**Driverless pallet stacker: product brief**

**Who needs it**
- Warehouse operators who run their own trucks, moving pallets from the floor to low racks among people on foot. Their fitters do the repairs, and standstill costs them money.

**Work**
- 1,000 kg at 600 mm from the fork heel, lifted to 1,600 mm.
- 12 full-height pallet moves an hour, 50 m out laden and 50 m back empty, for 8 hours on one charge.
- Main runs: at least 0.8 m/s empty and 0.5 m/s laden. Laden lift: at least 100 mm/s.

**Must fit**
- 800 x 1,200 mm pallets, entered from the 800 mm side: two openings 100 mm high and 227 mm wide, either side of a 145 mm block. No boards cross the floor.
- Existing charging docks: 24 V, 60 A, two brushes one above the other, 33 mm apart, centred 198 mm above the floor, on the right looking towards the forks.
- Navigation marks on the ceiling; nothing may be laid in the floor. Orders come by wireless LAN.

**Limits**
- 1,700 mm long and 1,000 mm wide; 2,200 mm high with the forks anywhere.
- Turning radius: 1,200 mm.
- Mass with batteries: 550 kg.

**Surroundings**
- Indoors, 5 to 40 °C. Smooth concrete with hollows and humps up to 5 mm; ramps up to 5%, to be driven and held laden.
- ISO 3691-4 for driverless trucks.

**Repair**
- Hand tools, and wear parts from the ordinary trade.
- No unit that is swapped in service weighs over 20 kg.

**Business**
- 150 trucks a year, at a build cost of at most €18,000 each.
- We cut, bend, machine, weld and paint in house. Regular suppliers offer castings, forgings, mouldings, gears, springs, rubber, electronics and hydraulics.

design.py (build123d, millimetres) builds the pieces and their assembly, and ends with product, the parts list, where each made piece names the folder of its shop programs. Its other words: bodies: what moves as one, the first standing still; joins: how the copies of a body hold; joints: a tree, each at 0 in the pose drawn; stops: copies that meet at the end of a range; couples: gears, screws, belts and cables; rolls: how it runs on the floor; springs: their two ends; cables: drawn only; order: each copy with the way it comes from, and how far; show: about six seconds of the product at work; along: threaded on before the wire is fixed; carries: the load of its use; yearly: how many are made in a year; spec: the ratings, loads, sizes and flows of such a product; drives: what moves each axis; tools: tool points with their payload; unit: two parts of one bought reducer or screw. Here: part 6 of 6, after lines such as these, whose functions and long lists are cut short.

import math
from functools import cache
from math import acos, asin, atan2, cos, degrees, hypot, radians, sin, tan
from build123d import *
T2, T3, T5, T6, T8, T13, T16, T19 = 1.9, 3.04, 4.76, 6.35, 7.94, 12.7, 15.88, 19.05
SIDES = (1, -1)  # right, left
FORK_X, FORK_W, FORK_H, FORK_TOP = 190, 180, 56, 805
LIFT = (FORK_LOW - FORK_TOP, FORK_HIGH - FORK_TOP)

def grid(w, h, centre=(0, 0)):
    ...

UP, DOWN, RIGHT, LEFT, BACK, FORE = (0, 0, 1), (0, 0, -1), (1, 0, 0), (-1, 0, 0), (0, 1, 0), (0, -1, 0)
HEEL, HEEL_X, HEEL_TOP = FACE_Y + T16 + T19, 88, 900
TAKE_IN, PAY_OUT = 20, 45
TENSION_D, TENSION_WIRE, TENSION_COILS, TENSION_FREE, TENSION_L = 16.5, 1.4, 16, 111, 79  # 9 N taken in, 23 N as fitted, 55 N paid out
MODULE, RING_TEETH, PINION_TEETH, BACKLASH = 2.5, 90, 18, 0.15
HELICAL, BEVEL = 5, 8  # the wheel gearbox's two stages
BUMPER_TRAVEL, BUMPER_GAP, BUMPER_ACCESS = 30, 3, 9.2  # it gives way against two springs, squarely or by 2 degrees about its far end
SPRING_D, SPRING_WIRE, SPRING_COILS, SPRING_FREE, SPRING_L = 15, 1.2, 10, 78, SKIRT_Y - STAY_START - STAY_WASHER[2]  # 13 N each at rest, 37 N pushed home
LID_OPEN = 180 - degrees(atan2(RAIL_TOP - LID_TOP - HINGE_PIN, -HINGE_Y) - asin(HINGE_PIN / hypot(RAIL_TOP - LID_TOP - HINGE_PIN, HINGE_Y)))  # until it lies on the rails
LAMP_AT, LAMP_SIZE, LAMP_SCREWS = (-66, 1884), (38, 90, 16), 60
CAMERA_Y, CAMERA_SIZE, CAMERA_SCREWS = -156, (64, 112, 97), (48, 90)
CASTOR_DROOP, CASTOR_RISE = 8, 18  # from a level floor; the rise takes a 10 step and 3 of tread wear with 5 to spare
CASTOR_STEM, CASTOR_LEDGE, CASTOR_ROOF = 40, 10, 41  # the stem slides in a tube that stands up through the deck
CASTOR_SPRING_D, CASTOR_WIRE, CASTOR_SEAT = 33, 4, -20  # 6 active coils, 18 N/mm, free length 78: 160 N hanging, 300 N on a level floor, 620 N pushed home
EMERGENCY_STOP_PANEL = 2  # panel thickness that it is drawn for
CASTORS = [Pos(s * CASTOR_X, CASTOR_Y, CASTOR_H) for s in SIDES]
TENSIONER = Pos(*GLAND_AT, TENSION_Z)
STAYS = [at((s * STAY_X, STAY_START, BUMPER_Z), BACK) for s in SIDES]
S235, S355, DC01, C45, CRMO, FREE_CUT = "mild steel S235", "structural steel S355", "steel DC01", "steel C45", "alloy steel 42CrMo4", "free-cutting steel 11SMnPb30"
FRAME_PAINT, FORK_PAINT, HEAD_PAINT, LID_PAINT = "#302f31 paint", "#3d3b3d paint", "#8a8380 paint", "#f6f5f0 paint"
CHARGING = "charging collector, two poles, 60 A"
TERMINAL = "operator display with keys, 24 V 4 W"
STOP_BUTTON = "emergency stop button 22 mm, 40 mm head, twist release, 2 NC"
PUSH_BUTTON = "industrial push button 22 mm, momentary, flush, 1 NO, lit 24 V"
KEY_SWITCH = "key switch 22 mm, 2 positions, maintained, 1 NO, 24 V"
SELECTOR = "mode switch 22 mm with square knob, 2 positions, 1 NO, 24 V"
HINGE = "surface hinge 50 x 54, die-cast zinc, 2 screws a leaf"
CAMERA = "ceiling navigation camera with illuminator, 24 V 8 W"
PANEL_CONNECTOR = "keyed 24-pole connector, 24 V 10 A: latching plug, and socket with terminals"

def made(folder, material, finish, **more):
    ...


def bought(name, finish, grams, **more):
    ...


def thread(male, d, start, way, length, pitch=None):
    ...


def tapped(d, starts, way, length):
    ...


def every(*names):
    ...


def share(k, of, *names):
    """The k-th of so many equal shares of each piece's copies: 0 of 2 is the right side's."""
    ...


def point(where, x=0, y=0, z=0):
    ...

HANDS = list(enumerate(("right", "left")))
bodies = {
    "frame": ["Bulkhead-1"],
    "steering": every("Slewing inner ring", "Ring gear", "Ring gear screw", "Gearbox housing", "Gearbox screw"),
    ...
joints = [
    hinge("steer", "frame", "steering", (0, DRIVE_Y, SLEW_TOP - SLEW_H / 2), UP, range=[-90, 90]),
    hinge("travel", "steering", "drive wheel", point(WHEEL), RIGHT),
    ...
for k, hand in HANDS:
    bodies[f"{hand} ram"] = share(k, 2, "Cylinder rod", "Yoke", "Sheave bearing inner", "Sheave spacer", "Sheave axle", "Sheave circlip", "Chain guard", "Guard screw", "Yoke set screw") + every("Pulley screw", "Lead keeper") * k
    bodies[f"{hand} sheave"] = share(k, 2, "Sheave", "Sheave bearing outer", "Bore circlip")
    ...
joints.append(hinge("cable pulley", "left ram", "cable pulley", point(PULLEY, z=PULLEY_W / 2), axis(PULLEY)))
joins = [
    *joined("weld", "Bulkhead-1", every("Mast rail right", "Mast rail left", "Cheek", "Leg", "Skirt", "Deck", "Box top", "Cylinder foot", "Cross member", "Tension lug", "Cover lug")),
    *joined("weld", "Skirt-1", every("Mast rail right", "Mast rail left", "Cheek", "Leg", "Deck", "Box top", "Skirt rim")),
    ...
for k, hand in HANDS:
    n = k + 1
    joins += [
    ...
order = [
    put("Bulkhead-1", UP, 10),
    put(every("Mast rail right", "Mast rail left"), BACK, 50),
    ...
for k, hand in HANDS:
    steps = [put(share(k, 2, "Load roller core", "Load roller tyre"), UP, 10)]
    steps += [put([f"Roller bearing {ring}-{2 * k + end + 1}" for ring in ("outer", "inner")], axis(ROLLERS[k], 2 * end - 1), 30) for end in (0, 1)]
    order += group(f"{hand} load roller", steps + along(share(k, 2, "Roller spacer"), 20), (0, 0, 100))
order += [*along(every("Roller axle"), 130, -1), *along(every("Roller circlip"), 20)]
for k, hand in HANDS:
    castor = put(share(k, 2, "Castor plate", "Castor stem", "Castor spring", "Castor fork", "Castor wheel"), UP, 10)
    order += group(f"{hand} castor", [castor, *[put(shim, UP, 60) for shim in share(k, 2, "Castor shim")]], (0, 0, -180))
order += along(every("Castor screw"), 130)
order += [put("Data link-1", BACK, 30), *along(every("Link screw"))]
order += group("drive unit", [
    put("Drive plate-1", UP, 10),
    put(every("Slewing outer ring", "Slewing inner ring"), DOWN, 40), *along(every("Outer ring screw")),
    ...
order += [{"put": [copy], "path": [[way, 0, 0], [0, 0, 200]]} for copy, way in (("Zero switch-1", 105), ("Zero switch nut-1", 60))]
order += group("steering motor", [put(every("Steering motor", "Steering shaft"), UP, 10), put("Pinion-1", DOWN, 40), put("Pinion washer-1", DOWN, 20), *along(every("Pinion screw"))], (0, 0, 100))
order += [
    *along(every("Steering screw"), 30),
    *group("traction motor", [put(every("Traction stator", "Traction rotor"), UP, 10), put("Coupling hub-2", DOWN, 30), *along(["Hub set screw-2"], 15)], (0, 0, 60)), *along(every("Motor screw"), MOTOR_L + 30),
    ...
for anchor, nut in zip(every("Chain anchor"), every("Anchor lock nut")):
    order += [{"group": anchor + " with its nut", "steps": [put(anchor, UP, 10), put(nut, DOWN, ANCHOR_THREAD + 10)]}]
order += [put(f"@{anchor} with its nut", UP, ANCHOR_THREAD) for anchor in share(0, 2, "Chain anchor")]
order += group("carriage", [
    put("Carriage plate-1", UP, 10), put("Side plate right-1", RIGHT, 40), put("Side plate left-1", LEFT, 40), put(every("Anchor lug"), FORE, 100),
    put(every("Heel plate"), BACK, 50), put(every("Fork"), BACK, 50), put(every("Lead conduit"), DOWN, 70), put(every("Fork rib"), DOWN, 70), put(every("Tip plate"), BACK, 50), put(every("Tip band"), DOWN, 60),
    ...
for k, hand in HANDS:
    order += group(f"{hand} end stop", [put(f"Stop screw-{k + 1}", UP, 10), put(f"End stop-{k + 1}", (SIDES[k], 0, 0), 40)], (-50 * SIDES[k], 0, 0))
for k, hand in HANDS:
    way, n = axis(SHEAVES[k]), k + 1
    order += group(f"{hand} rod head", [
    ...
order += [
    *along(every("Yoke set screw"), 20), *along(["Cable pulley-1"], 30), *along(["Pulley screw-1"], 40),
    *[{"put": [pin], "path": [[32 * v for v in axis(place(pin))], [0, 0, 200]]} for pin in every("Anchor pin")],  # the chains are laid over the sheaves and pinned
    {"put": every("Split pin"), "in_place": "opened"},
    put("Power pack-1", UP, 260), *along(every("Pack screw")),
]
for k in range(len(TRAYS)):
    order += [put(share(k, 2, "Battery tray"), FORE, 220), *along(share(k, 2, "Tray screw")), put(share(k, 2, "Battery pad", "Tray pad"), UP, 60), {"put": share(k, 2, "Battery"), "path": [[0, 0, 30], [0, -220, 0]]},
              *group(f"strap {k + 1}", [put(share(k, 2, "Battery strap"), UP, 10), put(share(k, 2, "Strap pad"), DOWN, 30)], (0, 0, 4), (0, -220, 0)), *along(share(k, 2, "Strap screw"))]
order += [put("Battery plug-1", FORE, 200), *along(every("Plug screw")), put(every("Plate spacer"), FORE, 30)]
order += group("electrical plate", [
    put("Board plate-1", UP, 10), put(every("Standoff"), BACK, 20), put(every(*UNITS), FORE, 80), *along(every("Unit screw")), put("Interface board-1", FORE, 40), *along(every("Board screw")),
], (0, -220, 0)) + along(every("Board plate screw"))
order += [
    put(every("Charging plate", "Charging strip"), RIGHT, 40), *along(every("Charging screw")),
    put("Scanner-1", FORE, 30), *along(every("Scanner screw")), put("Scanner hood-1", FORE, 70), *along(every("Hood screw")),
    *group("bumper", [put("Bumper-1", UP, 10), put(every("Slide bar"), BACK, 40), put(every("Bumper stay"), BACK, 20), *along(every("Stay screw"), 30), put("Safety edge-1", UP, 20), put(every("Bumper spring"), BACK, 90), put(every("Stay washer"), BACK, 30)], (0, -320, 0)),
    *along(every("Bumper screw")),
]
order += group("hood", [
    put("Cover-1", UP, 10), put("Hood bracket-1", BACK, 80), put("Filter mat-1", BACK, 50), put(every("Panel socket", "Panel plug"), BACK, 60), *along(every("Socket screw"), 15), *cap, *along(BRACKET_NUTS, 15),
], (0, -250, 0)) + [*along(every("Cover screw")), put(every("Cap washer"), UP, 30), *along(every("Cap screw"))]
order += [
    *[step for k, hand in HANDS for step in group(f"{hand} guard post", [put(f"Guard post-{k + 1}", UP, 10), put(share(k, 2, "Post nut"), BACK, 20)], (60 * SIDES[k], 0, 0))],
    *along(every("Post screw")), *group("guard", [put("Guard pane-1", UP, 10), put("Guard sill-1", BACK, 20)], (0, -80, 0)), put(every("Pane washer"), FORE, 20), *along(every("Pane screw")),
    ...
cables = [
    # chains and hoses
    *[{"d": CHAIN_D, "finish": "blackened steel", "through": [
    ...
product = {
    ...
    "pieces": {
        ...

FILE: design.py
        "Charging strip": bought(CHARGING, "nickel", 50, material="copper"),
        "Charging screw": {"bought": "ISO7380 M5x10", "finish": "blackened steel"},
        "Bumper": made("bumper", S235, FRAME_PAINT),
        "Slide bar": made("slide_bar", S235, FRAME_PAINT),
        "Bumper stay": made("bumper_stay", FREE_CUT, "zinc steel"),
        "Stay screw": {"bought": "ISO4762 M5x10"},
        "Bumper spring": made("bumper_spring", "spring steel", "zinc steel"),
        "Stay washer": {"bought": "ISO7089 M10", "finish": "blackened steel"},
        "Safety edge": bought("self-adhesive safety contact edge 7 x 12, 24 V, 8.2 kOhm end resistor", "black rubber", 90, material="rubber EPDM"),
        "Bumper screw": bought("shoulder screw 6 x 12, M5, ISO 7379, 12.9", "blackened steel", 6.3, material="alloy steel", threads=[thread(True, 5, (0, 0, 0), DOWN, 9.5)]),
        "Cover": made("cover", DC01, "#7c2a20 paint"),
        "Hood bracket": made("hood_bracket", S235, "#7c2a20 paint"),
        "Panel socket": bought(PANEL_CONNECTOR, "grey plastic", 60, material="pa66"),
        "Panel plug": bought(PANEL_CONNECTOR, "black plastic", 25, material="pa66"),
        "Socket screw": {"bought": "ISO4762 M4x8"},
        "Filter mat": made("filter_mat", "felt", "white felt"),
        "Cover screw": {"bought": "ISO7380 M6x8", "finish": "blackened steel"},
        "Cap": made("cap", "ABS", "#a8382a plastic"),
        "Cap washer": bought("large or penny washer ISO7093 M6, 18 x 1.6, blackened steel", "blackened steel", 2.8),
        "Cap screw": {"bought": "ISO7380 M6x12", "finish": "blackened steel"},
        "Panel": made("panel", DC01, "#2b2c2b paint"),
        "Panel end": made("panel_end", DC01, "#2b2c2b paint"),
        "Panel stud": {"bought": "STUD M4x15", "finish": "#2b2c2b paint"},
        "Panel nut": bought("serrated flange nut M4, class 8, zinc plated", "zinc steel", 1.46, material="steel, class 8", threads=tapped(4, [(0, 0, 0)], UP, 4.6)),
        "Display nut": {"bought": "CLINCH M4"},
        "Display": bought(TERMINAL, "black plastic", 330),
        "Display screen": bought(TERMINAL, "#c4c0c0 plastic", 12),
        "Display light bar": bought(TERMINAL, "#a8a4a4 plastic", 3),
        "Display screw": {"bought": "ISO7380 M4x12"},
        "Stop disc": bought("emergency stop legend disc 22 x 56", "yellow plastic", 2, material="PVC"),
        "Stop button body": bought(STOP_BUTTON, "black plastic", 14, material="pa6", threads=[thread(True, 22, (0, 0, -0.5), DOWN, 12.5, 1.5)]),
        "Stop button head": bought(STOP_BUTTON, "red plastic", 14, material="pa6"),
        "Stop button nut": bought(STOP_BUTTON, "grey plastic", 4, material="pa6", threads=[thread(False, 22, (0, 0, -EMERGENCY_STOP_PANEL), DOWN, 6, 1.5)]),
        "Stop button contacts": bought(STOP_BUTTON, "grey plastic", 28, material="pa6"),
        "Button barrel": bought(PUSH_BUTTON, "black plastic", 12, material="pa66", threads=[thread(True, 22, (0, 0, -1), DOWN, 13, 1.5)]),
        "Red button": bought(PUSH_BUTTON, "#d2553c plastic", 2.5, material="pc"),
        "Green button": bought(PUSH_BUTTON, "green plastic", 2.5, material="pc"),
        "Button nut": bought(PUSH_BUTTON, "grey plastic", 3, material="pa66", threads=[thread(False, 22, (0, 0, -T2), DOWN, 5, 1.5)]),
        "Button blocks": bought(PUSH_BUTTON, "grey plastic", 30, material="pa66"),
        "Key switch head": bought(KEY_SWITCH, "black plastic", 12, material="pa6", threads=[thread(True, 22, (0, 0, -2), DOWN, 14, 1.5)]),
        "Key switch lock": bought(KEY_SWITCH, "chrome", 24, material="zinc alloy"),
        "Key switch nut": bought(KEY_SWITCH, "grey plastic", 2.5, material="pa6", threads=[thread(False, 22, (0, 0, -T2), DOWN, 5, 1.5)]),
        "Key switch contacts": bought(KEY_SWITCH, "grey plastic", 20, material="pa6"),
        "Selector head": bought(SELECTOR, "black plastic", 12, material="pa6", threads=[thread(True, 22, (0, 0, -2), DOWN, 14, 1.5)]),
        "Selector knob": bought(SELECTOR, "#55565a plastic", 12, material="pa6"),
        "Selector nut": bought(SELECTOR, "grey plastic", 2.5, material="pa6", threads=[thread(False, 22, (0, 0, -T2), DOWN, 5, 1.5)]),
        "Selector contacts": bought(SELECTOR, "grey plastic", 20, material="pa6"),
        "Guard post": made("guard_post", S235, FRAME_PAINT),
        "Post screw": {"bought": "ISO7380 M6x12", "finish": "blackened steel"},
        "Guard pane": made("guard_pane", "PC", "clear"),
        "Guard sill": made("guard_sill", "PC", "clear"),
        "Post nut": {"bought": "CLINCH M5"},
        "Pane washer": bought("large or penny washer ISO7093 M5, 15 x 1.2, blackened steel", "blackened steel", 1.4),
        "Pane screw": {"bought": "ISO7380 M5x12", "finish": "blackened steel"},
        "Head housing": made("head_housing", DC01, HEAD_PAINT),
        "Head floor": made("head_floor", DC01, HEAD_PAINT),
        "Ear screw": {"bought": "ISO7380 M8x12", "finish": "blackened steel"},
        "Stop screw": {"bought": "ISO4762 M10x30"},
        "Lid strip": made("lid_strip", S355, LID_PAINT),
        "Lid": made("lid", S355, LID_PAINT),
        "Floor nut": {"bought": "CLINCH M5"},
        "Lid nut": {"bought": "CLINCH M5"},
        "Hinge fixed leaf": bought(HINGE, "black paint", 45, material="zinc"),
        "Hinge moving leaf": bought(HINGE, "black paint", 35, material="zinc"),
        "Hinge screw": {"bought": "ISO10642 M5x12", "finish": "blackened steel"},
        "Lid screw": {"bought": "ISO10642 M5x10", "finish": "blackened steel"},
        "Lamp": bought("LED side marker lamp, amber, 24 V 2 W", "#f08a45 plastic", 45, material="PC", threads=tapped(4, [(0, s * LAMP_SCREWS / 2, 0) for s in SIDES], UP, 9)),
        "Lamp screw": {"bought": "ISO7380 M4x10"},
        "Camera": bought(CAMERA, "black anodised aluminium", 650, threads=tapped(4, [(x, y, 0) for x, y in grid(*CAMERA_SCREWS)], UP, 10)),
        "Camera light": bought(CAMERA, "#5f9a45 plastic", 15),
        "Horn": bought("warning horn 24 V 5 W", "black plastic", 110, threads=tapped(4, [(s * 20, 0, 0) for s in SIDES], UP, 10)),
        "Radio": bought("industrial wireless LAN client 24 V 4 W", "aluminium", 300, threads=tapped(4, [(s * 35, 0, 0) for s in SIDES], UP, 10)),
        "Distribution box": bought("sensor and actuator distribution box, 4 x M12, 24 V 4 A", "black plastic", 180, threads=tapped(4, [(s * 35, 0, 0) for s in SIDES], UP, 10)),
        "Floor screw": {"bought": "ISO7380 M4x8"},
        "Antenna": bought("rod antenna 2.4 GHz, M8 stud", "black plastic", 15, threads=[thread(True, 8, (0, 0, 0), UP, 12)]),
        "Antenna nut": {"bought": "ISO4035 M8"},
        "Grommet": bought("rubber grommet 14 x 10, 2 mm groove", "black rubber", 1.06, material="rubber"),
    },
    "bodies": bodies,
    "joins": joins,
    "joints": joints,
    "stops": [
        {"joint": "lift", "at": LIFT[0], "between": ["Carriage plate-1", "Leg-1"]},
        {"joint": "lift", "at": LIFT[1], "between": ["Mast roller ring-2", "End stop-1"]},
        {"joint": "bumper", "at": 0, "between": ["Slide bar-1", "Bumper screw-1"]},
        {"joint": "bumper", "at": BUMPER_TRAVEL, "between": ["Slide bar-1", "Bumper screw-3"]},
        *[{"joint": f"{hand} castor stem", "at": end, "between": share(k, 2, "Castor stem", "Castor plate")} for k, hand in HANDS for end in (-CASTOR_DROOP, CASTOR_RISE)],
        {"joint": "lead tensioner", "at": -TAKE_IN, "between": ["Sleeve circlip-1", "Tension lug-1"]},
        {"joint": "lead tensioner", "at": PAY_OUT, "between": ["Tension sleeve-1", "Tension lug-1"]},
        {"joint": "lid", "at": 0, "between": ["Lid-1", "Head housing-1"]},
        {"joint": "lid", "at": round(LID_OPEN, 1), "between": ["Lid-1", "Mast rail right-1"]},
    ],
    "springs": [
        *[{"copy": spring, "from": ["bumper", point(p)], "to": ["frame", point(p, z=SPRING_L)]} for spring, p in zip(every("Bumper spring"), STAYS)],
        *[{"copy": f"Castor spring-{k + 1}", "from": [f"{hand} castor stem", point(CASTORS[k], z=CASTOR_SEAT)], "to": ["frame", point(CASTORS[k], z=CASTOR_ROOF)]} for k, hand in HANDS],
        {"copy": "Tension spring-1", "from": ["lead tensioner", point(TENSIONER, z=-TENSION_L)], "to": ["frame", point(TENSIONER)]},
    ],
    "couples": [
        {"follows": "pinion", "drive": "steer", "ratio": -RING_TEETH / PINION_TEETH, "between": ["Pinion-1", "Ring gear-1"]},
        {"follows": "layshaft", "drive": "travel", "ratio": BEVEL, "between": ["Gearbox layshaft-1", "Gearbox output-1"], "unit": True},
        {"follows": "traction rotor", "drive": "layshaft", "ratio": -HELICAL, "between": ["Gearbox input-1", "Gearbox layshaft-1"], "unit": True},
        # each chain runs from the frame over its ram's sheave to the carriage
        *[{"follows": f"{hand} ram", "drive": "lift", "ratio": 0.5, "cable": True} for _, hand in HANDS],
    ],
    "drives": [
        {"joint": "travel", "by": ["Traction stator-1", "Traction rotor-1"], "rated": 135, "peak": 330, "speed": 450, "brake": True, "with": "steer"},
        # 45 N m x 5 x 0.9
        {"joint": "steer", "by": ["Steering motor-1", "Steering shaft-1"], "rated": 200, "peak": 400, "speed": 90},
        # two 35 mm plungers at 2:1: 13.4 kN at the 140 bar relief setting, less friction; the check valve holds the load
        {"joint": "lift", "by": ["Cylinder barrel-1", "Cylinder rod-1"], "rated": 12500, "peak": 13400, "speed": 115, "brake": True},
    ],
    "tools": [{"on": "Fork-1", "at": [0, HEEL + 600, FORK_TOP], "payload_kg": 1000}],
    "carries": [{"on": every("Fork"), "newtons": 9810}],
    "rolls": {"along": list(FORE), "wheels": [["travel", "Drive wheel tyre-1"], *[[f"{hand} {joint}", f"{piece}-{k + 1}"] for k, hand in HANDS for joint, piece in (("load roller", "Load roller tyre"), ("castor wheel", "Castor wheel"))]]},
    "cables": cables,
    "order": order,
    "show": [
        {"move": {"lift": LIFT[0]}, "seconds": 1.2},
        {"move": {"roll": -700}, "seconds": 1},
        {"move": {"lift": LIFT[0] + 150}, "seconds": 0.5},
        {"move": {"roll": 0}, "seconds": 1},
        {"move": {"steer": 90}, "seconds": 0.6},
        {"move": {"steer": 0}, "seconds": 0.6},
        {"move": {"lift": LIFT[1]}, "seconds": 1.8},
        {"move": {"lift": 0}, "seconds": 1},
    ],
    "spec": {"grams": 450_000, "volts": 24, "watts": 3800, "run_hours": 8},
}
